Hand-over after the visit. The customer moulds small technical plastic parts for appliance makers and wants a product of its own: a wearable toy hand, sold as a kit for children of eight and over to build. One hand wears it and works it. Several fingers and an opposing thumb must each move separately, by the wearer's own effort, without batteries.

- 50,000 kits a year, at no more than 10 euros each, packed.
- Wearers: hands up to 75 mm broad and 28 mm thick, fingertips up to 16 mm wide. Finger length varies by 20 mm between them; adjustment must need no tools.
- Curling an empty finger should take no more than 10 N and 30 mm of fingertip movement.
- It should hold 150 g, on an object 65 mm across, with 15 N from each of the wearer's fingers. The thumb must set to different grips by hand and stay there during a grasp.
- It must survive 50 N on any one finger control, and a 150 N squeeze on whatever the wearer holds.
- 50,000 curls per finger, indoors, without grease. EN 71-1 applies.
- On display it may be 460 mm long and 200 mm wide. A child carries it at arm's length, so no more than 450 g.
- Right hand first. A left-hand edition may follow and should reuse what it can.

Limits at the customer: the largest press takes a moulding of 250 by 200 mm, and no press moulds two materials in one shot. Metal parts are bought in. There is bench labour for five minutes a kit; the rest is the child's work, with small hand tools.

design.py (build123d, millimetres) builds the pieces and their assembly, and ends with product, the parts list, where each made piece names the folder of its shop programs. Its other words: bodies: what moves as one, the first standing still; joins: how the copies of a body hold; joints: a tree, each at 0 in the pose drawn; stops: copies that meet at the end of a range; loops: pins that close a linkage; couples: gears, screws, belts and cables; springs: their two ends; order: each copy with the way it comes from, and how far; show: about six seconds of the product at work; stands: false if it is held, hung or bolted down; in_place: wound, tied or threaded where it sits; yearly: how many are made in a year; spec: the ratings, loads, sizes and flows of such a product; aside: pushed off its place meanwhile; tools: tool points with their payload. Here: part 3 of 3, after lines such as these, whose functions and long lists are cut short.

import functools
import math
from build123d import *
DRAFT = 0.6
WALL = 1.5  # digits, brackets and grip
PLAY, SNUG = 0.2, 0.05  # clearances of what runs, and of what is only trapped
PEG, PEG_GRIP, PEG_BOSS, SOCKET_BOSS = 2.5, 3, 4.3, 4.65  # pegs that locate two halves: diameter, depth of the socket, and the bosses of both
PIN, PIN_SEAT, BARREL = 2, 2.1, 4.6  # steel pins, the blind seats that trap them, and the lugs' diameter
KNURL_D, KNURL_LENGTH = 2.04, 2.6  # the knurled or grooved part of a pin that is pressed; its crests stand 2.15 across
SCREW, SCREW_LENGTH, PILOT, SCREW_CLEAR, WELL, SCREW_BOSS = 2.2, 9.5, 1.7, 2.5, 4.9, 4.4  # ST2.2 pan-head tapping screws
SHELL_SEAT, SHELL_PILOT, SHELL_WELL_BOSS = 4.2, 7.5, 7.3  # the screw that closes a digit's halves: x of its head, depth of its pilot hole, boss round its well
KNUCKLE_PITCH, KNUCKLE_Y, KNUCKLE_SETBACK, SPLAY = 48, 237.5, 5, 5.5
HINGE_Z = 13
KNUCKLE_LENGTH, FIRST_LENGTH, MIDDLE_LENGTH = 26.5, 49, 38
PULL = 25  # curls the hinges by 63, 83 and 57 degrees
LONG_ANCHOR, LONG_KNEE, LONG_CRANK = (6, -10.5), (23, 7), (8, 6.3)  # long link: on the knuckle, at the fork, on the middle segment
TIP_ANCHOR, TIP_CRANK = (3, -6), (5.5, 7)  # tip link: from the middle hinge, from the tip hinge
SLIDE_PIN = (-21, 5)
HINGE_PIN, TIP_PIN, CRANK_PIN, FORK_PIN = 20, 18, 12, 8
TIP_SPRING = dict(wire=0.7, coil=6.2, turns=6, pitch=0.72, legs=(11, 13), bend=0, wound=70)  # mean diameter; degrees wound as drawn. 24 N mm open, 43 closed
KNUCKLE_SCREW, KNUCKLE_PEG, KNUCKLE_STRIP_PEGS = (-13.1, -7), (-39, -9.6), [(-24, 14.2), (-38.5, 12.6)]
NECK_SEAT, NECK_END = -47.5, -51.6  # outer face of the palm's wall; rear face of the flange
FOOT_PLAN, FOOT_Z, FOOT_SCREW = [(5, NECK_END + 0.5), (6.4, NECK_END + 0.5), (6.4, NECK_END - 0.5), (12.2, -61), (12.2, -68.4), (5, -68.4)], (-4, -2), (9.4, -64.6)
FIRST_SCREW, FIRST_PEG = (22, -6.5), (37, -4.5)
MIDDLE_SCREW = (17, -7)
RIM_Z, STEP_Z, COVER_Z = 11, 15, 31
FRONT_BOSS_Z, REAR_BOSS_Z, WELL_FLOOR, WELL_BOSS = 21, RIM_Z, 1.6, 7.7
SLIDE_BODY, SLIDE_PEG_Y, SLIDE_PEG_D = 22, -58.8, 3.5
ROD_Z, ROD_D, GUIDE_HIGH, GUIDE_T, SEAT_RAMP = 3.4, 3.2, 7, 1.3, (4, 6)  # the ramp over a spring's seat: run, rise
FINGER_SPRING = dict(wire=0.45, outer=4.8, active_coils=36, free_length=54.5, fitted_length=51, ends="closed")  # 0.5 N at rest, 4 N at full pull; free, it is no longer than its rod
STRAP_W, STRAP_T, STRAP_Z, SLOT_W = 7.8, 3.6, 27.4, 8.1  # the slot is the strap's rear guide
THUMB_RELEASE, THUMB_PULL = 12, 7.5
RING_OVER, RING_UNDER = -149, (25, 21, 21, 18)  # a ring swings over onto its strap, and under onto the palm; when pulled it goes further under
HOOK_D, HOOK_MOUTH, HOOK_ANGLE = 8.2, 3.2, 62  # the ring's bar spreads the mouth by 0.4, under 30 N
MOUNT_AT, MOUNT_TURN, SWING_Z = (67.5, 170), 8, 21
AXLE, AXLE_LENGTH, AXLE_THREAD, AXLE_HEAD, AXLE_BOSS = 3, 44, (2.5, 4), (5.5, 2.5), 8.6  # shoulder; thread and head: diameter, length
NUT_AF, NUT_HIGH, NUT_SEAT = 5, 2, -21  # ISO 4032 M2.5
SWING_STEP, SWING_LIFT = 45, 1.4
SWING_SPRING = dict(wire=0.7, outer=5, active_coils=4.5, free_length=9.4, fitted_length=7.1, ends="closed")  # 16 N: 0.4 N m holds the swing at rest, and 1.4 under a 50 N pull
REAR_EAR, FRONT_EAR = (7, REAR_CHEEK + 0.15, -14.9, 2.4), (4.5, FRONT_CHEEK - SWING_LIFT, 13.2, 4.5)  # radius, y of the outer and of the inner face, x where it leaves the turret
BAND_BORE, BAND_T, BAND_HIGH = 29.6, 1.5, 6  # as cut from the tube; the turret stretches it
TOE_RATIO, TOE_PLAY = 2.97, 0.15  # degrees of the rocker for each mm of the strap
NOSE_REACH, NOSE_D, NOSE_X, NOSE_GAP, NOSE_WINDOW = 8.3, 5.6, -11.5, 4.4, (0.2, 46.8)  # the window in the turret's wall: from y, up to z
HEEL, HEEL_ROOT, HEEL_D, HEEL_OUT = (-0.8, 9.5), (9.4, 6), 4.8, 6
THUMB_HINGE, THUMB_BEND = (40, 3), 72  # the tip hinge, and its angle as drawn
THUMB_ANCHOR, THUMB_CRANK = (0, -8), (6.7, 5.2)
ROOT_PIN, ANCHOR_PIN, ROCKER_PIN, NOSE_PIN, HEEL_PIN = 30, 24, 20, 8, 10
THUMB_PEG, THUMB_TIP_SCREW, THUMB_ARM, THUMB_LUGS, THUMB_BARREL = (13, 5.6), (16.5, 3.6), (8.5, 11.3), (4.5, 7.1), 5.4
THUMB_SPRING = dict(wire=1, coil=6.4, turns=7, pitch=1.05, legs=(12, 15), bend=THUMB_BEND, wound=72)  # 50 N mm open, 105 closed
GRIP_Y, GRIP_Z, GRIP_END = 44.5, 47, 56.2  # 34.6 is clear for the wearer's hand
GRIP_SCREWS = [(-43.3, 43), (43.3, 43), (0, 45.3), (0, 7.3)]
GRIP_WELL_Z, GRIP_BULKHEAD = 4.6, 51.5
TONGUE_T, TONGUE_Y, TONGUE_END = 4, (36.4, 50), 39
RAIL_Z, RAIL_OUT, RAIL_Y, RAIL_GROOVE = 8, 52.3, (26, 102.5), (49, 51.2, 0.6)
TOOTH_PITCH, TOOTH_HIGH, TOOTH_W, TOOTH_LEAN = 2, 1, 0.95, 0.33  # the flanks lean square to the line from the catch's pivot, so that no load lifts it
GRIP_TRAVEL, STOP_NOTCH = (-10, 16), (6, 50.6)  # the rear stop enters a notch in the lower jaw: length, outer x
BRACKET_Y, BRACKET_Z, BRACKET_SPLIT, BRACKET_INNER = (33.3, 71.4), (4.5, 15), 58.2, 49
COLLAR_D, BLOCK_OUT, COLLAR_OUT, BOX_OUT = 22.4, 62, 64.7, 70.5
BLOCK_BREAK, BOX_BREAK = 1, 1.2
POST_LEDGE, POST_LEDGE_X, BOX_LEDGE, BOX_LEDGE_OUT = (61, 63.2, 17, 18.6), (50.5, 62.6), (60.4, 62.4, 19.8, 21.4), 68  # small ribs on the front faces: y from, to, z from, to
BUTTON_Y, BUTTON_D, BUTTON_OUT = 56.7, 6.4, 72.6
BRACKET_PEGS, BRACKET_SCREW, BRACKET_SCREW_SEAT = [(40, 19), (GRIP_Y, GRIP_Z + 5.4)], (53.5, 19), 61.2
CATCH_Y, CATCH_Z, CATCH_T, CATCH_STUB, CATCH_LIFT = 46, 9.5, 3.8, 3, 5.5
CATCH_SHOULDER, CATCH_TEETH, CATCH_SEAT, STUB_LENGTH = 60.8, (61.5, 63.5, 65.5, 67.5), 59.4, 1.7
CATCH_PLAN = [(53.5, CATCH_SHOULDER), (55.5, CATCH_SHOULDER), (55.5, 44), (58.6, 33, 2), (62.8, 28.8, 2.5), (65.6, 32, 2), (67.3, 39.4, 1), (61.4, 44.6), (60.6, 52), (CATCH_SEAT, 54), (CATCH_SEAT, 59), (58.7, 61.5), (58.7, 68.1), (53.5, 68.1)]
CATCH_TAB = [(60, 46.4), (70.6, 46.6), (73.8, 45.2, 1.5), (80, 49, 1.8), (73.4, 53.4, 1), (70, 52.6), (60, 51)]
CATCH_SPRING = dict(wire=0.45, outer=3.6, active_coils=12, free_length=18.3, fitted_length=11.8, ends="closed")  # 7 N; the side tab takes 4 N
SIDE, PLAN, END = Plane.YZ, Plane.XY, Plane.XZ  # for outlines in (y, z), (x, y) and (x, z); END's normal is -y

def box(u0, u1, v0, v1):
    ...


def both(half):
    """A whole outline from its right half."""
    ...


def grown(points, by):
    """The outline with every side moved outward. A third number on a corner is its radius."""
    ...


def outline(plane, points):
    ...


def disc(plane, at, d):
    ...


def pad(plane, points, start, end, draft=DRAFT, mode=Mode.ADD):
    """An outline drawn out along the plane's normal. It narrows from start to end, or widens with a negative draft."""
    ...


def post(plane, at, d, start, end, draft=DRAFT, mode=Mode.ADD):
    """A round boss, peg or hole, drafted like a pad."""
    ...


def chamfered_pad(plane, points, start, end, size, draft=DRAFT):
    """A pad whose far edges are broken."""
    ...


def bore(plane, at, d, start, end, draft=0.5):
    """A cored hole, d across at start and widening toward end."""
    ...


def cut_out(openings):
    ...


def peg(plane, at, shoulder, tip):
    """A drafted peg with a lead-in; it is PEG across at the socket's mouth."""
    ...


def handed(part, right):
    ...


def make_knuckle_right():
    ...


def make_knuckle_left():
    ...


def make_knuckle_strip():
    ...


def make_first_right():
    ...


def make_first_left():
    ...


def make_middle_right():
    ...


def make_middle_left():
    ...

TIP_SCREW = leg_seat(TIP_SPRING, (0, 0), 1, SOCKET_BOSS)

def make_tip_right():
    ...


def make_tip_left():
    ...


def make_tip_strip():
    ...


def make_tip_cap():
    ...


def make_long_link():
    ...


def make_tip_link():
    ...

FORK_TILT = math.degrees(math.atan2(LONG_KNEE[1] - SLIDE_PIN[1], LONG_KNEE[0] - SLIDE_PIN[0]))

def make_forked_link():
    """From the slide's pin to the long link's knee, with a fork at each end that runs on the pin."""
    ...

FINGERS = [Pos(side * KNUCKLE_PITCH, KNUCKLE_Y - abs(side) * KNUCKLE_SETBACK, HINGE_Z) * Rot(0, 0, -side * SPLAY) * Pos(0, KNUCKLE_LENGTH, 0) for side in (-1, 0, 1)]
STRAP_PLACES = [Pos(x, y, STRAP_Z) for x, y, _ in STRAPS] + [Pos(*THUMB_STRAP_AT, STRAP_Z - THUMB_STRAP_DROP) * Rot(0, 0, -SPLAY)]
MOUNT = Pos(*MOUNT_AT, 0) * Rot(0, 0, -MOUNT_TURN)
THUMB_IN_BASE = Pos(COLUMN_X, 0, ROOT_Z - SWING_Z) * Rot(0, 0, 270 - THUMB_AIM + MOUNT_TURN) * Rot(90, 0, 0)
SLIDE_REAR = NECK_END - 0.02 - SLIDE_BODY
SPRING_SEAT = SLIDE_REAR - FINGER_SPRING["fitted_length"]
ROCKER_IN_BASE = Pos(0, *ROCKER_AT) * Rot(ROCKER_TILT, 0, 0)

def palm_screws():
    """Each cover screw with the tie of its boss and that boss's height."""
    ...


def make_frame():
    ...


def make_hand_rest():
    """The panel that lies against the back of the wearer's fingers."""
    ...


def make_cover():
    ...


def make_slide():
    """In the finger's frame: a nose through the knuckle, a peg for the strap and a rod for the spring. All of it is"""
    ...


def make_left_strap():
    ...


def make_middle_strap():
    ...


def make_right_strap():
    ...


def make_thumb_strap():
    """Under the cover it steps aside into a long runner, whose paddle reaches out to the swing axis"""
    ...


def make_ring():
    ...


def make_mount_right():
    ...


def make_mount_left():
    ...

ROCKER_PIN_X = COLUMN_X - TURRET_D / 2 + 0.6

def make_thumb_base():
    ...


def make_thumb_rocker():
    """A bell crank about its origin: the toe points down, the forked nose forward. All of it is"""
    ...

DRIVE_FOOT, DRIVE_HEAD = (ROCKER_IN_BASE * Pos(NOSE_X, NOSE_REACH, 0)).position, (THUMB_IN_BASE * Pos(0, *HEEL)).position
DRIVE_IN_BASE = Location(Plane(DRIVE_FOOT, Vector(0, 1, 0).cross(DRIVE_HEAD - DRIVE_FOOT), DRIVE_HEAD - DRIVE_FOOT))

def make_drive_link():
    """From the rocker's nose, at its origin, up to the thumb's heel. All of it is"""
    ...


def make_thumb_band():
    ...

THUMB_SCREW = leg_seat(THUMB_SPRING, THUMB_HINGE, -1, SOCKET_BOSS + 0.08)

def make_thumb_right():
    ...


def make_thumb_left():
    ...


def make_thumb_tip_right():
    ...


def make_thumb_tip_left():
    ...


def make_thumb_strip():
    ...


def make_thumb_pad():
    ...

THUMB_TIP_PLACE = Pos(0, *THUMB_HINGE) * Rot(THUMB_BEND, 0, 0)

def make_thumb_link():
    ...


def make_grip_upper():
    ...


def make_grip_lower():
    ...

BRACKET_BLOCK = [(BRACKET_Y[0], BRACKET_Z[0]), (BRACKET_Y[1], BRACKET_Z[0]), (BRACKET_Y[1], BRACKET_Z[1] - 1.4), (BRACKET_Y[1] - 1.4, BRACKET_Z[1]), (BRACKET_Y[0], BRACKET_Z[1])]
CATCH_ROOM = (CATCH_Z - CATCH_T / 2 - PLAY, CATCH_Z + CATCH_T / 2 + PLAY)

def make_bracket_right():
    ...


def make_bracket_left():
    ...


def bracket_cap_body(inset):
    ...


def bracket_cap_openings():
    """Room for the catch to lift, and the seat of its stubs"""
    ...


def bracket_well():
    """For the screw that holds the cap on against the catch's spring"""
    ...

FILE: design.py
def bracket_cap(right):
    split = BRACKET_SPLIT
    with BuildPart() as cap:
        add(bracket_cap_body(0))
        chamfered_pad(SIDE, BRACKET_BLOCK, split, BLOCK_OUT, BLOCK_BREAK)
        pad(SIDE, box(*POST_LEDGE), split, POST_LEDGE_X[1])
        pad(SIDE, box(*BOX_LEDGE), split, BOX_LEDGE_OUT)
        post(SIDE, (BUTTON_Y, CATCH_Z), BUTTON_D, BOX_OUT - 1, BUTTON_OUT)
        bosses = [(at, PEG_BOSS) for at in BRACKET_PEGS] + [(BRACKET_SCREW, SHELL_WELL_BOSS)]
        add(bracket_cap_body(WALL).cut(*[post(SIDE, at, d, split, BOX_OUT, -DRAFT, Mode.PRIVATE) for at, d in bosses]), mode=Mode.SUBTRACT)
        add(bracket_well(), mode=Mode.SUBTRACT)
        bore(SIDE, BRACKET_SCREW, SCREW_CLEAR - 0.1, BRACKET_SCREW_SEAT + 0.1, split)
        cut_out(bracket_cap_openings())
        bore(SIDE, (BUTTON_Y, CATCH_Z), CATCH_SPRING["outer"] + 0.3, CATCH_SEAT + CATCH_SPRING["fitted_length"], BOX_OUT - WALL - 0.5)
        if right:
            pad(SIDE, box(CATCH_TAB[2][1] - 1.4, CATCH_TAB[4][1], CATCH_ROOM[0] + SNUG, CATCH_ROOM[1] - SNUG), BOX_OUT + 1, BOX_OUT - WALL - 1, 0, Mode.SUBTRACT)
        for at in BRACKET_PEGS:
            peg(SIDE, at, split, split - PEG_GRIP + 0.4)
    return handed(cap.part, right)


def make_bracket_cap_right():
    return bracket_cap(True)


def make_bracket_cap_left():
    return bracket_cap(False)


def catch(right):
    """A lever whose teeth drop into the rail's; the right one has a second tab for the wearer's thumb."""
    root, half = CATCH_PLAN[0][0] + PLAY, (TOOTH_PITCH - TOOTH_W - 0.15) / 2
    lean = (root - RAIL_OUT) * TOOTH_LEAN / TOOTH_HIGH
    with BuildPart() as lever:
        with BuildSketch():
            add(outline(PLAN, CATCH_PLAN))
            if right:
                add(outline(PLAN, CATCH_TAB))
        extrude(amount=CATCH_T / 2, both=True)
        for y in CATCH_TEETH:
            pad(PLAN, [(root, y + lean - half), (RAIL_OUT + 0.02, y - half), (RAIL_OUT + 0.02, y + half), (root, y + lean + half)], RAIL_Z + 0.1 - CATCH_Z, RIM_Z - 0.1 - CATCH_Z, 0)
        extrude(disc(PLAN, (BRACKET_SPLIT, CATCH_Y), CATCH_STUB), CATCH_T / 2 + STUB_LENGTH, both=True)
        for tab in [[p[:2] for p in CATCH_PLAN[3:8]]] + [[p[:2] for p in CATCH_TAB[1:6]]] * right:
            for way in (-1, 1):
                pad(PLAN, grown(tab, -1.3), way * CATCH_T, way * (CATCH_T / 2 - 0.8), 0, Mode.SUBTRACT)
    return handed(lever.part, right)


def make_catch_right():
    return catch(True)


def make_catch_left():
    return catch(False)


# ---- Springs and bought parts

def spring(sizes):
    with BuildPart() as coil:
        with BuildSketch():
            Circle(sizes["outer"] / 2)
            Circle(sizes["outer"] / 2 - sizes["wire"], mode=Mode.SUBTRACT)
        extrude(amount=sizes["fitted_length"])
    return coil.part


def make_finger_spring():
    return spring(FINGER_SPRING)


def spring_legs(sizes):
    """A torsion spring about x: where each leg leaves the coil, and its tip. The rear leg comes first."""
    half, r = sizes["pitch"] * (sizes["turns"] + sizes["bend"] / 360) / 2, sizes["coil"] / 2
    ends = ((Pos(-half, 0, 0), -sizes["legs"][0]), (Pos(half, 0, 0) * Rot(sizes["bend"], 0, 0), sizes["legs"][1]))
    return [[(place * Pos(0, y, -r)).position for y in (0, length)] for place, length in ends]


def torsion_spring(sizes):
    wire, legs = sizes["wire"], spring_legs(sizes)
    with BuildPart() as coil:
        with BuildSketch(SIDE):
            Circle((sizes["coil"] + wire) / 2)
            Circle((sizes["coil"] - wire) / 2, mode=Mode.SUBTRACT)
        extrude(amount=legs[1][0].X + wire / 2 + 0.01, both=True)
        for root, tip in legs:
            extrude(disc(Plane(root, z_dir=tip - root), (0, 0), wire - 0.01), (tip - root).length)
    return coil.part


def make_tip_spring():
    return torsion_spring(TIP_SPRING)


def make_thumb_spring():
    return torsion_spring(THUMB_SPRING)


def make_swing_spring():
    return spring(SWING_SPRING)


def make_catch_spring():
    return spring(CATCH_SPRING)


def dowel(length):
    """ISO 2338, along z from 0."""
    with BuildPart() as pin:
        Cylinder(PIN / 2, length, align=(Align.CENTER, Align.CENTER, Align.MIN))
        chamfer(pin.edges().filter_by(GeomType.CIRCLE), 0.2)
    return pin.part


def make_hinge_pin():
    return dowel(HINGE_PIN)


def make_tip_pin():
    return dowel(TIP_PIN)


def make_crank_pin():
    return dowel(CRANK_PIN)


def make_heel_pin():
    return dowel(HEEL_PIN)


def knurled_pin(length, start=None, knurl=KNURL_LENGTH):
    """A pin that is knurled or grooved from start, or else at its upper end."""
    with BuildPart() as pin:
        add(dowel(length))
        extrude(disc(PLAN.offset(start or length - knurl - 0.2), (0, 0), KNURL_D), knurl)
    return pin.part


def make_fork_pin():
    """ISO 8742: its grooved middle is pressed into the link or slide, and the fork runs on its plain ends."""
    return knurled_pin(FORK_PIN, (FORK_PIN - KNURL_LENGTH) / 2)


def make_root_pin():
    return knurled_pin(ROOT_PIN)


def make_anchor_pin():
    return knurled_pin(ANCHOR_PIN)


def make_rocker_pin():
    return knurled_pin(ROCKER_PIN)


def make_nose_pin():
    return knurled_pin(NOSE_PIN, knurl=(NOSE_PIN - NOSE_GAP) / 2 - 0.2)


def tapping_screw(d, length, head_d, head_h):
    """A pan head with a cross recess; the shank points to -z."""
    with BuildPart() as screw:
        revolve(outline(END, [(0, -length), (0.09 * d, -length), (d / 2, 0.8 * d - length), (d / 2, 0), (head_d / 2, 0), (head_d / 2, head_h, head_h / 2), (0, head_h)]), Axis.Z)
        for turn in (0, 90):
            pad(END.rotated((0, 0, turn)), both([(0.12 * d, 0.3 * head_h), (0.32 * head_d, head_h + 0.1)]), -0.11 * d, 0.11 * d, 0, Mode.SUBTRACT)
    return screw.part


def make_screw():
    return tapping_screw(SCREW, SCREW_LENGTH, 4.2, 1.8)

def make_swing_axle():
    """A shoulder screw with a hexagon socket; the shank points to -z."""
    (thread, thread_length), (head, head_high) = AXLE_THREAD, AXLE_HEAD
    with BuildPart() as screw:
        for d, start, length in ((head, 0, head_high), (AXLE, 0, -AXLE_LENGTH), (thread, -AXLE_LENGTH, -thread_length)):
            extrude(disc(PLAN.offset(start), (0, 0), d), length)
        with BuildSketch(PLAN.offset(head_high)):
            RegularPolygon(1, 6, major_radius=False)
        extrude(amount=-1.5, mode=Mode.SUBTRACT)
    return screw.part


def make_swing_nut():
    with BuildPart() as nut:
        with BuildSketch():
            RegularPolygon(NUT_AF / 2, 6, major_radius=False)
            Circle(AXLE_THREAD[0] / 2, mode=Mode.SUBTRACT)
        extrude(amount=NUT_HIGH)
    return nut.part


# ---- The hand, fingers up and palm toward -y

HAND = Rot(90, 0, 0)
ALONG_X, ALONG_Y = Rot(0, 90, 0), Rot(-90, 0, 0)  # turn a part's z into x, or into y
KNUCKLES = [HAND * finger for finger in FINGERS]
MIDDLES = [place * Pos(0, FIRST_LENGTH, 0) for place in KNUCKLES]
TIPS = [place * Pos(0, MIDDLE_LENGTH, 0) for place in MIDDLES]
RINGS = [HAND * place for place in STRAP_PLACES]
SWING = HAND * MOUNT * Pos(0, 0, SWING_Z)
THUMB = SWING * THUMB_IN_BASE
THUMB_END = THUMB * THUMB_TIP_PLACE
GRIP = HAND * Pos(0, 0, GRIP_Z)
CATCHES = HAND * Pos(0, 0, CATCH_Z)
ROCKER = SWING * ROCKER_IN_BASE
THUMB_SPRING_PLACE = THUMB * Pos(0, *THUMB_HINGE)
SHELL_SCREWS = [(place, at) for places, at in ((KNUCKLES, KNUCKLE_SCREW), (KNUCKLES, FIRST_SCREW), (MIDDLES, MIDDLE_SCREW), (TIPS, TIP_SCREW), ([THUMB], THUMB_SCREW), ([THUMB_END], THUMB_TIP_SCREW)) for place in places]


def across(place, point, length):
    """A pin's place through a point (y, z) of a digit."""
    return place * Pos(-length / 2, *point) * ALONG_X


if __name__ == "__main__":
    knuckle_right, knuckle_left, knuckle_strip = make_knuckle_right(), make_knuckle_left(), make_knuckle_strip()
    first_right, first_left, middle_right, middle_left = make_first_right(), make_first_left(), make_middle_right(), make_middle_left()
    tip_right, tip_left, strip, cap = make_tip_right(), make_tip_left(), make_tip_strip(), make_tip_cap()
    long_link, tip_link, forked_link, slide, ring = make_long_link(), make_tip_link(), make_forked_link(), make_slide(), make_ring()
    finger_spring, catch_spring, tip_spring, screw = make_finger_spring(), make_catch_spring(), make_tip_spring(), make_screw()
    hinge_pin, tip_pin, crank_pin, fork_pin = make_hinge_pin(), make_tip_pin(), make_crank_pin(), make_fork_pin()
    assembly = Compound(children=[
        HAND * make_frame(),  # Frame-1
        HAND * make_cover(),  # Cover-1
        HAND * make_hand_rest(),  # Hand rest-1
        HAND * MOUNT * make_mount_right(),  # Mount right-1
        HAND * Pos(-MOUNT_AT[0], MOUNT_AT[1], 0) * Rot(0, 0, MOUNT_TURN) * make_mount_left(),  # Mount left-1
        *[HAND * Pos(*at, z + WELL_FLOOR) * screw for at, _, z in palm_screws()],  # Screw
        *[place * knuckle_right for place in KNUCKLES],  # Knuckle right
        *[place * knuckle_left for place in KNUCKLES],  # Knuckle left
        *[place * knuckle_strip for place in KNUCKLES],  # Knuckle strip
        *[place * first_right for place in KNUCKLES],  # First segment right
        *[place * first_left for place in KNUCKLES],  # First segment left
        *[place * middle_right for place in MIDDLES],  # Middle segment right
        *[place * middle_left for place in MIDDLES],  # Middle segment left
        *[place * tip_right for place in TIPS],  # Tip right
        *[place * tip_left for place in TIPS],  # Tip left
        *[place * strip for place in TIPS],  # Tip strip
        *[place * cap for place in TIPS],  # Tip cap
        *[place * long_link for place in KNUCKLES],  # Long link
        *[place * tip_link for place in MIDDLES],  # Tip link
        *[place * Pos(0, *SLIDE_PIN) * Rot(FORK_TILT, 0, 0) * forked_link for place in KNUCKLES],  # Forked link
        *[across(place, (0, 0), HINGE_PIN) * hinge_pin for place in (*KNUCKLES, *MIDDLES, THUMB_END)],  # Hinge pin
        *[across(place, (0, 0), TIP_PIN) * tip_pin for place in TIPS],  # Tip pin
        *[across(place, LONG_CRANK, CRANK_PIN) * crank_pin for place in MIDDLES],  # Crank pin
        *[place * tip_spring for place in TIPS],  # Tip spring
        *[across(place, at, FORK_PIN) * fork_pin for at in (LONG_KNEE, SLIDE_PIN) for place in KNUCKLES],  # Fork pin
        *[place * slide for place in KNUCKLES],  # Slide
        *[place * Pos(0, SPRING_SEAT, ROD_Z - HINGE_Z) * ALONG_Y * finger_spring for place in KNUCKLES],  # Finger spring
        RINGS[0] * make_left_strap(),  # Left strap-1
        RINGS[1] * make_middle_strap(),  # Middle strap-1
        RINGS[2] * make_right_strap(),  # Right strap-1
        RINGS[3] * make_thumb_strap(),  # Thumb strap-1
        *[place * ring for place in RINGS],  # Ring
        SWING * make_thumb_base(),  # Thumb base-1
        SWING * Pos(0, NUT_SEAT + AXLE_LENGTH, 0) * ALONG_Y * make_swing_axle(),  # Swing axle-1
        SWING * Pos(0, NUT_SEAT - NUT_HIGH, 0) * ALONG_Y * make_swing_nut(),  # Swing nut-1
        SWING * Pos(0, FRONT_EAR[1], 0) * ALONG_Y * make_swing_spring(),  # Swing spring-1
        ROCKER * make_thumb_rocker(),  # Thumb rocker-1
        ROCKER * Pos(ROCKER_PIN_X + ROCKER_PIN, 0, 0) * Rot(0, -90, 0) * make_rocker_pin(),  # Rocker pin-1
        ROCKER * Pos(NOSE_X + NOSE_PIN / 2, NOSE_REACH, 0) * Rot(0, -90, 0) * make_nose_pin(),  # Nose pin-1
        SWING * DRIVE_IN_BASE * make_drive_link(),  # Drive link-1
        across(THUMB, HEEL, HEEL_PIN) * make_heel_pin(),  # Heel pin-1
        across(THUMB_END, THUMB_CRANK, CRANK_PIN) * crank_pin,  # Crank pin-4
        THUMB * Pos(0, -BAND_HIGH / 2, 0) * ALONG_Y * make_thumb_band(),  # Thumb band-1
        across(THUMB, (0, 0), ROOT_PIN) * make_root_pin(),  # Root pin-1
        across(THUMB, THUMB_ANCHOR, ANCHOR_PIN) * make_anchor_pin(),  # Anchor pin-1
        THUMB * make_thumb_right(),  # Thumb segment right-1
        THUMB * make_thumb_left(),  # Thumb segment left-1
        THUMB * make_thumb_link(),  # Thumb link-1
        THUMB_SPRING_PLACE * make_thumb_spring(),  # Thumb spring-1
        THUMB_END * make_thumb_tip_right(),  # Thumb tip right-1
        THUMB_END * make_thumb_tip_left(),  # Thumb tip left-1
        THUMB_END * make_thumb_strip(),  # Thumb strip-1
        THUMB_END * make_thumb_pad(),  # Thumb pad-1
        GRIP * make_grip_upper(),  # Grip upper-1
        GRIP * make_grip_lower(),  # Grip lower-1
        *[GRIP * Pos(*at, GRIP_WELL_Z) * screw for at in GRIP_SCREWS],  # Screw
        HAND * make_bracket_right(),  # Bracket right-1
        HAND * make_bracket_left(),  # Bracket left-1
        HAND * make_bracket_cap_right(),  # Bracket cap right-1
        HAND * make_bracket_cap_left(),  # Bracket cap left-1
        CATCHES * make_catch_right(),  # Catch right-1
        CATCHES * make_catch_left(),  # Catch left-1
        *[CATCHES * Pos(side * CATCH_SEAT, BUTTON_Y, 0) * Rot(0, side * 90, 0) * catch_spring for side in (1, -1)],  # Catch spring
        *[HAND * Pos(side * BRACKET_SCREW_SEAT, *BRACKET_SCREW) * Rot(0, side * 90, 0) * screw for side in (1, -1)],  # Screw
        *[place * Pos(SHELL_SEAT, *at) * ALONG_X * screw for place, at in SHELL_SCREWS],  # Screw
        *[place * Pos(side * FOOT_SCREW[0], FOOT_SCREW[1], FOOT_Z[1]) * screw for place in KNUCKLES for side in (-1, 1)],  # Screw
    ])


# ---- The product

def spot(place, x=0.0, y=0.0, z=0.0):
    return [round(v, 3) for v in (place * Pos(x, y, z)).position]


def toward(place, x=0.0, y=0.0, z=0.0):
    return [round(v, 5) for v in ((place * Pos(x, y, z)).position - place.position).normalized()]


def made(material, finish, *names):
    return {name: {"folder": name.lower().replace(" ", "_"), "material": material, "finish": finish} for name in names}


def hinge(name, on, moves, place, point=(0, 0), **more):
    return {"name": name, "type": "hinge", "on": on, "moves": moves, "at": spot(place, 0, *point), "axis": toward(place, x=1), **more}


def pivot(first, second, place, point):
    return {"between": [first, second], "at": spot(place, 0, *point), "axis": toward(place, x=1)}


def leg_to_leg(copy, sizes, place, rear_body, front_body):
    (_, rear), (_, front) = spring_legs(sizes)
    return {"copy": copy, "from": [rear_body, spot(place, *rear)], "to": [front_body, spot(place, *front)]}


def put(copies, place, x=0.0, y=0.0, z=0.0):
    """A step of the assembly: the copies come from (x, y, z) away."""
    return {"put": [copies] if isinstance(copies, str) else copies, "from": toward(place, x, y, z), "travel": math.hypot(x, y, z)}


DIGITS = ["left", "middle", "right"]
STRAP_NAMES = ["Left strap-1", "Middle strap-1", "Right strap-1", "Thumb strap-1"]
# The screws in the order of the assembly's list
COVER_SCREW_NAMES, GRIP_SCREW_NAMES, BRACKET_SCREW_NAMES, SHELL_SCREW_NAMES, FOOT_SCREW_NAMES = (
    [f"Screw-{n}" for n in range(first, last + 1)] for first, last in ((1, 7), (8, 11), (12, 13), (14, 27), (28, 33)))
# The hinge pins turn freely, and each spring spans two bodies; each is listed with one of them
bodies, joins, joints, loops, stops, springs, finger_steps = {"frame": ["Frame-1"]}, [], [], [], [], [], []

for k, digit in enumerate(DIGITS):
    n, knuckle, middle, tip = k + 1, KNUCKLES[k], MIDDLES[k], TIPS[k]
    first_name, middle_name, tip_name = (f"{digit} {part}" for part in ("first segment", "middle segment", "tip"))
    knuckle_screw, first_screw, middle_screw, tip_screw = SHELL_SCREW_NAMES[k:12:3]
    bodies |= {
        f"{digit} strap": [STRAP_NAMES[k]], f"{digit} ring": [f"Ring-{n}"], f"{digit} slide": [f"Slide-{n}", f"Fork pin-{n + 3}"],
        f"{digit} forked link": [f"Forked link-{n}"], f"{digit} long link": [f"Long link-{n}", f"Fork pin-{n}"], f"{digit} tip link": [f"Tip link-{n}"],
        first_name: [f"First segment right-{n}", f"First segment left-{n}", f"Hinge pin-{n}", first_screw],
        middle_name: [f"Middle segment right-{n}", f"Middle segment left-{n}", f"Hinge pin-{n + 3}", f"Crank pin-{n}", f"Tip spring-{n}", middle_screw],
        tip_name: [f"Tip right-{n}", f"Tip left-{n}", f"Tip strip-{n}", f"Tip cap-{n}", f"Tip pin-{n}", tip_screw]}
    joins += [[f"Fork pin-{n}", f"Long link-{n}", "press"], [f"Fork pin-{n + 3}", f"Slide-{n}", "press"]] + [[f"Tip cap-{n}", f"Tip {side}-{n}", "snap"] for side in ("right", "left")]
    joints += [
        {"name": f"{digit} pull", "type": "slide", "on": "frame", "moves": f"{digit} strap", "at": spot(RINGS[k]), "axis": toward(RINGS[k], y=-1), "range": [0, PULL], "holds_by": "hand"},
        hinge(f"{digit} ring swing", f"{digit} strap", f"{digit} ring", RINGS[k], range=[RING_OVER, RING_UNDER[k]], holds_by="hand"),
        {"name": f"{digit} slide travel", "type": "slide", "on": "frame", "moves": f"{digit} slide", "at": spot(knuckle, 0, NECK_END, SLIDE_PIN[1]), "axis": toward(knuckle, y=-1), "range": [0, PULL + PLAY]},
        hinge(f"{digit} base hinge", "frame", first_name, knuckle),
        hinge(f"{digit} middle hinge", first_name, middle_name, middle),
        hinge(f"{digit} tip hinge", middle_name, tip_name, tip),
        hinge(f"{digit} fork pivot", f"{digit} slide", f"{digit} forked link", knuckle, SLIDE_PIN),
        hinge(f"{digit} long link pivot", "frame", f"{digit} long link", knuckle, LONG_ANCHOR),
        hinge(f"{digit} tip link pivot", first_name, f"{digit} tip link", middle, TIP_ANCHOR)]
    loops += [
        {"between": [f"{digit} strap", f"{digit} slide"], "type": "slot", "at": spot(knuckle, 0, SLIDE_PEG_Y, STRAP_Z - HINGE_Z), "axis": toward(HAND, z=1), "along": toward(HAND, x=1)},
        pivot(f"{digit} forked link", f"{digit} long link", knuckle, LONG_KNEE),
        pivot(f"{digit} long link", middle_name, middle, LONG_CRANK),
        pivot(f"{digit} tip link", tip_name, tip, TIP_CRANK)]
    stops += [{"joint": f"{digit} pull", "at": end, "between": [STRAP_NAMES[k], "Cover-1"]} for end in (0, PULL)]
    springs += [{"copy": f"Finger spring-{n}", "from": ["frame", spot(knuckle, 0, SPRING_SEAT, ROD_Z - HINGE_Z)], "to": [f"{digit} slide", spot(knuckle, 0, SLIDE_REAR, ROD_Z - HINGE_Z)]},
                leg_to_leg(f"Tip spring-{n}", TIP_SPRING, tip, middle_name, tip_name)]
    finger_steps += [
        {"group": f"{digit} linkage", "steps": [
            {"put": [f"Forked link-{n}"]}, put(f"Long link-{n}", knuckle, y=25, z=-25), put(f"Slide-{n}", knuckle, y=-20), put([f"Fork pin-{n}", f"Fork pin-{n + 3}"], knuckle, x=15)]},
        {"group": f"{digit} finger", "steps": [
            {"put": [f"Knuckle right-{n}"]}, put(f"@{digit} linkage", knuckle, x=-25), put(f"Knuckle strip-{n}", knuckle, x=-25), put(f"Knuckle left-{n}", knuckle, x=-30), put(knuckle_screw, knuckle, x=30),
            put(f"Hinge pin-{n}", knuckle, x=40), put(f"First segment right-{n}", knuckle, x=35), put(f"Tip link-{n}", knuckle, x=-25), put(f"First segment left-{n}", knuckle, x=-30), put(first_screw, knuckle, x=30),
            put([f"Hinge pin-{n + 3}", f"Crank pin-{n}"], knuckle, x=35), put(f"Middle segment right-{n}", knuckle, x=35), put(f"Tip spring-{n}", knuckle, x=-25),
            put(f"Middle segment left-{n}", knuckle, x=-30), put(middle_screw, knuckle, x=30),
            put(f"Tip pin-{n}", knuckle, x=35), put(f"Tip right-{n}", knuckle, x=35), put(f"Tip strip-{n}", knuckle, x=-25), put(f"Tip left-{n}", knuckle, x=-30), put(tip_screw, knuckle, x=30),
            put(f"Tip cap-{n}", knuckle, z=-25), put(f"Finger spring-{n}", knuckle, y=-55)]},
        put(f"@{digit} finger", HAND, z=50), put(FOOT_SCREW_NAMES[2 * k:2 * k + 2], HAND, z=35)]

bodies |= {
    "thumb strap": ["Thumb strap-1"], "thumb ring": ["Ring-4"], "thumb link": ["Thumb link-1"], "thumb rocker": ["Thumb rocker-1", "Nose pin-1"], "thumb drive link": ["Drive link-1"],
    "thumb base": ["Thumb base-1", "Root pin-1", "Anchor pin-1", "Rocker pin-1", "Thumb band-1"],
    "thumb segment": ["Thumb segment right-1", "Thumb segment left-1", "Hinge pin-7", "Heel pin-1", "Thumb spring-1", SHELL_SCREW_NAMES[12]],
    "thumb tip": ["Thumb tip right-1", "Thumb tip left-1", "Thumb strip-1", "Thumb pad-1", "Crank pin-4", SHELL_SCREW_NAMES[13]],
    "grip": ["Grip upper-1", "Grip lower-1", "Bracket right-1", "Bracket left-1", "Bracket cap right-1", "Bracket cap left-1", "Catch spring-1", "Catch spring-2", *GRIP_SCREW_NAMES, *BRACKET_SCREW_NAMES],
    "right catch": ["Catch right-1"], "left catch": ["Catch left-1"]}
joins += [
    ["Hand rest-1", "Frame-1", "press"], ["Nose pin-1", "Thumb rocker-1", "press"], *[[f"{name} pin-1", "Thumb base-1", "press"] for name in ("Root", "Anchor", "Rocker")],
    ["Thumb pad-1", "Thumb tip right-1", "snap"], ["Thumb pad-1", "Thumb tip left-1", "snap"],
    *[[f"Ring-{k + 1}", strap, "snap"] for k, strap in enumerate(STRAP_NAMES)],
    ["Thumb band-1", "Thumb base-1", "press"]]
joints += [
    {"name": "thumb pull", "type": "slide", "on": "frame", "moves": "thumb strap", "at": spot(RINGS[3]), "axis": toward(RINGS[3], y=-1), "range": [-THUMB_RELEASE, THUMB_PULL],
     "holds_by": "hand", "posed": True},
    hinge("thumb ring swing", "thumb strap", "thumb ring", RINGS[3], range=[RING_OVER, RING_UNDER[3]], holds_by="hand"),
    {"name": "thumb swing", "type": "turn-slide", "on": "frame", "moves": "thumb base", "at": spot(SWING), "axis": toward(SWING, y=1), "range": {"slide": [0, SWING_LIFT], "turn": [0, 2 * SWING_STEP]},
     "after": {"thumb swing.slide": SWING_LIFT}, "holds_by": ["Thumb base-1", "Mount right-1"]},
    hinge("thumb rocker pivot", "thumb base", "thumb rocker", ROCKER * Pos(NOSE_X, 0, 0)),
    {"name": "thumb drive pivot", "type": "ball", "on": "thumb rocker", "moves": "thumb drive link", "at": spot(SWING, *DRIVE_FOOT), "axis": toward(SWING * DRIVE_IN_BASE, z=1)},
    hinge("thumb root hinge", "thumb base", "thumb segment", THUMB),
    hinge("thumb tip hinge", "thumb segment", "thumb tip", THUMB_END),
    hinge("thumb link pivot", "thumb base", "thumb link", THUMB, THUMB_ANCHOR),
    {"name": "grip slide", "type": "slide", "on": "frame", "moves": "grip", "at": spot(HAND, 0, CATCH_Y, CATCH_Z), "axis": toward(HAND, y=1), "range": list(GRIP_TRAVEL),
     "after": {"right catch lift": CATCH_LIFT, "left catch lift": CATCH_LIFT}, "holds_by": ["Catch right-1", "Frame-1"]}]
loops += [pivot("thumb link", "thumb tip", THUMB_END, THUMB_CRANK), {"between": ["thumb drive link", "thumb segment"], "type": "ball", "at": spot(THUMB, 0, *HEEL), "axis": toward(THUMB, x=1)}]
# Paddle and toe work as one tooth of a rack and of its sector, kept together by the thumb's spring; their ratio varies by 10 %
couples = [{"follows": "thumb rocker pivot", "drive": "thumb pull", "ratio": -TOE_RATIO, "between": ["Thumb rocker-1", "Thumb strap-1"]}]
stops += [{"joint": "thumb pull", "at": end, "between": ["Thumb strap-1", piece]} for end, piece in ((-THUMB_RELEASE, "Cover-1"), (THUMB_PULL, "Frame-1"))]
stops += [{"joint": "thumb swing.slide", "at": end, "between": ["Thumb base-1", "Mount right-1"]} for end in (0, SWING_LIFT)]
stops += [{"joint": "grip slide", "at": end, "between": ["Bracket right-1", "Frame-1"]} for end in GRIP_TRAVEL]
springs += [leg_to_leg("Thumb spring-1", THUMB_SPRING, THUMB_SPRING_PLACE, "thumb segment", "thumb tip"),
            {"copy": "Swing spring-1", "from": ["thumb base", spot(SWING, y=FRONT_EAR[1])], "to": ["frame", spot(SWING, y=NUT_SEAT + AXLE_LENGTH)]}]
bracket_steps = []
for n, (side, name) in enumerate(((1, "right"), (-1, "left")), 1):
    joints += [{"name": f"{name} catch lift", "type": "hinge", "on": "grip", "moves": f"{name} catch", "at": spot(CATCHES, side * BRACKET_SPLIT, CATCH_Y), "axis": toward(HAND, z=-side), "range": [0, CATCH_LIFT]}]
    stops += [{"joint": f"{name} catch lift", "at": 0, "between": [f"Catch {name}-1", "Frame-1"]}, {"joint": f"{name} catch lift", "at": CATCH_LIFT, "between": [f"Catch {name}-1", f"Bracket cap {name}-1"]}]
    springs += [{"copy": f"Catch spring-{n}", "from": [f"{name} catch", spot(CATCHES, side * CATCH_SEAT, BUTTON_Y)], "to": ["grip", spot(CATCHES, side * (CATCH_SEAT + CATCH_SPRING["fitted_length"]), BUTTON_Y)]}]
    bracket_steps += [
        {"group": f"{name} bracket", "steps": [{"put": [f"Bracket {name}-1"]}, put(f"Catch {name}-1", HAND, x=side * 20), put(f"Catch spring-{n}", HAND, x=side * 20), put(f"Bracket cap {name}-1", HAND, x=side * 30),
                                               put(BRACKET_SCREW_NAMES[n - 1], HAND, x=side * 30)]},
        {"put": [f"@{name} bracket"], "path": [spot(HAND, side * TOOTH_HIGH, TOOTH_LEAN), spot(HAND, side * 30)]}]

RED, YELLOW, GREY, DARK, BLACK = "#b92d35 plastic", "#f3e84f plastic", "#66696a plastic", "#4b4d4e plastic", "#2a2b2c plastic"

# The hand has no supply, motor, board or cable. It has 112 pieces besides its screws and their one nut.
product = {
    "name": "Wearable cyborg hand kit",
    "yearly": 50000,
    "pieces": {
        **made("ABS", RED, "Frame", "Hand rest", "Mount right", "Mount left", "Thumb base",
               *[f"{part} {side}" for part in ("Knuckle", "First segment", "Middle segment", "Tip", "Thumb segment", "Thumb tip") for side in ("right", "left")]),
        **made("ABS", YELLOW, "Cover"),
        **made("ABS", GREY, "Knuckle strip"),
        **made("ABS", DARK, "Grip upper", "Grip lower", "Bracket cap right", "Bracket cap left"),
        **made("acetal (POM)", DARK, "Bracket right", "Bracket left"),  # a corner of each sees 44 MPa in a full squeeze, about the yield of ABS
        **made("acetal (POM)", RED, "Ring"),
        **made("acetal (POM)", GREY, "Catch right", "Catch left"),
        **made("acetal (POM)", BLACK, "Long link", "Tip link", "Forked link", "Thumb link", "Thumb rocker", "Drive link", "Slide", "Left strap", "Middle strap", "Right strap", "Thumb strap"),
        **made("TPE", DARK, "Tip strip", "Tip cap", "Thumb strip", "Thumb pad"),
        **made("silicone", "#ead9d9 plastic", "Thumb band"),
        **made("spring steel", "spring steel", "Finger spring", "Tip spring", "Thumb spring", "Swing spring", "Catch spring"),
        **{f"{name} pin": {"bought": f"ISO2338 {PIN}x{length}"} for name, length in (("Hinge", HINGE_PIN), ("Tip", TIP_PIN), ("Crank", CRANK_PIN), ("Heel", HEEL_PIN))},
        **{f"{name} pin": {"bought": f"knurled pin {PIN} x {length}", "material": "steel C45", "finish": "zinc steel", "grams": round(length / 41, 2)}
           for name, length in (("Root", ROOT_PIN), ("Anchor", ANCHOR_PIN), ("Rocker", ROCKER_PIN), ("Nose", NOSE_PIN))},
        "Fork pin": {"bought": f"centre-grooved pin ISO 8742 {PIN} x {FORK_PIN}", "material": "steel C45", "finish": "blackened steel", "grams": 0.2},
        "Screw": {"bought": f"TAPPING {SCREW}x{SCREW_LENGTH}"},
        "Swing axle": {"bought": f"shoulder screw {AXLE} x {AXLE_LENGTH}, M{AXLE_THREAD[0]}", "material": "steel C45", "finish": "zinc steel", "grams": 3,
                       "threads": [{"male": True, "d": AXLE_THREAD[0], "pitch": 0.45, "from": [0, 0, -AXLE_LENGTH], "to": [0, 0, -AXLE_LENGTH - AXLE_THREAD[1]]}]},
        "Swing nut": {"bought": f"ISO4032 M{AXLE_THREAD[0]}"}},
    "bodies": bodies, "joins": joins, "joints": joints, "loops": loops, "couples": couples, "stops": stops, "springs": springs,
    "order": [
        {"put": ["Frame-1"]}, put("Hand rest-1", HAND, z=25), put(["Mount right-1", "Mount left-1"], HAND, z=35),
        *finger_steps,
        put(STRAP_NAMES, HAND, z=25), {**put("Cover-1", HAND, z=40), "aside": {"Thumb strap-1": [THUMB_RELEASE * v for v in toward(RINGS[3], y=1)]}}, put(COVER_SCREW_NAMES, HAND, z=35),
        {"group": "thumb tip", "steps": [
            {"put": ["Thumb tip right-1"]}, put(["Thumb strip-1", "Crank pin-4", "Thumb spring-1"], THUMB, x=-25), put("Thumb link-1", THUMB, x=-25), put("Thumb tip left-1", THUMB, x=-30),
            put(SHELL_SCREW_NAMES[13], THUMB, x=30), put("Thumb pad-1", THUMB_END, z=25), put("Hinge pin-7", THUMB, x=35)]},
        {"group": "thumb", "steps": [
            {"put": ["Thumb segment right-1"]}, put("@thumb tip", THUMB, x=-35), put("Heel pin-1", THUMB, x=-20), put("Drive link-1", THUMB, x=-20), put("Thumb segment left-1", THUMB, x=-35),
            put(SHELL_SCREW_NAMES[12], THUMB, x=30), put("Thumb base-1", THUMB, y=-30), put(["Root pin-1", "Anchor pin-1"], THUMB, x=40),
            put("Thumb rocker-1", SWING, z=-35), put(["Rocker pin-1", "Nose pin-1"], SWING, x=-30), {"put": ["Thumb band-1"], "in_place": "opened"}]},
        put("@thumb", HAND, z=45), put("Swing nut-1", SWING, y=-20), put("Swing spring-1", SWING, y=25), put("Swing axle-1", SWING, y=55),
        *[put(f"Ring-{k + 1}", place * Rot(HOOK_ANGLE, 0, 0), y=15) for k, place in enumerate(RINGS)],
        *bracket_steps,
        {"put": ["Grip lower-1"], "path": [spot(HAND, z=-TONGUE_T - 0.3), spot(HAND, y=-70)]}, put("Grip upper-1", HAND, z=25), put(GRIP_SCREW_NAMES, HAND, z=25)],
    "show": [
        {"move": {"thumb pull": -THUMB_RELEASE}, "seconds": 0.5},
        *[{"move": {f"{digit} pull": PULL}, "seconds": 0.6} for digit in DIGITS],
        {"move": {"thumb pull": THUMB_PULL}, "seconds": 0.6},
        {"move": {**{f"{digit} pull": 0 for digit in DIGITS}, "thumb pull": -THUMB_RELEASE}, "seconds": 0.8},
        {"move": {"thumb swing.slide": SWING_LIFT}, "seconds": 0.2}, {"move": {"thumb swing.turn": 2 * SWING_STEP}, "seconds": 0.7},
        {"move": {"thumb swing.turn": 0}, "seconds": 0.7}, {"move": {"thumb swing.slide": 0}, "seconds": 0.2},
        {"move": {**{f"{digit} pull": 0.7 * PULL for digit in DIGITS}, "thumb pull": 0}, "seconds": 0.8},
        {"move": {f"{digit} pull": 0 for digit in DIGITS}, "seconds": 0.6}],
    "tools": [{"on": "Cover-1", "at": spot(HAND, 0, KNUCKLE_Y, COVER_Z + 32), "payload_kg": 0.15}],
    "stands": False,  # it is worn
    "spec": {"size": [176, None, 400], "grams": 390,  # the mass is an estimate
             "work": [{"drive": f"{digit} pull", "by": "finger", "out": f"{digit} base hinge", "travel": 60} for digit in DIGITS]
             + [{"drive": "thumb pull", "by": "finger", "out": "thumb root hinge", "travel": 50}],
             "loads": [{"on": "Grip upper-1", "newtons": 150, "way": toward(HAND, y=1), "at": spot(GRIP, 0, GRIP_Y)},  # a hand's full squeeze, and a finger's full pull
                       *[{"joint": f"{digit} pull", "newtons": 50} for digit in (*DIGITS, "thumb")]]},
}
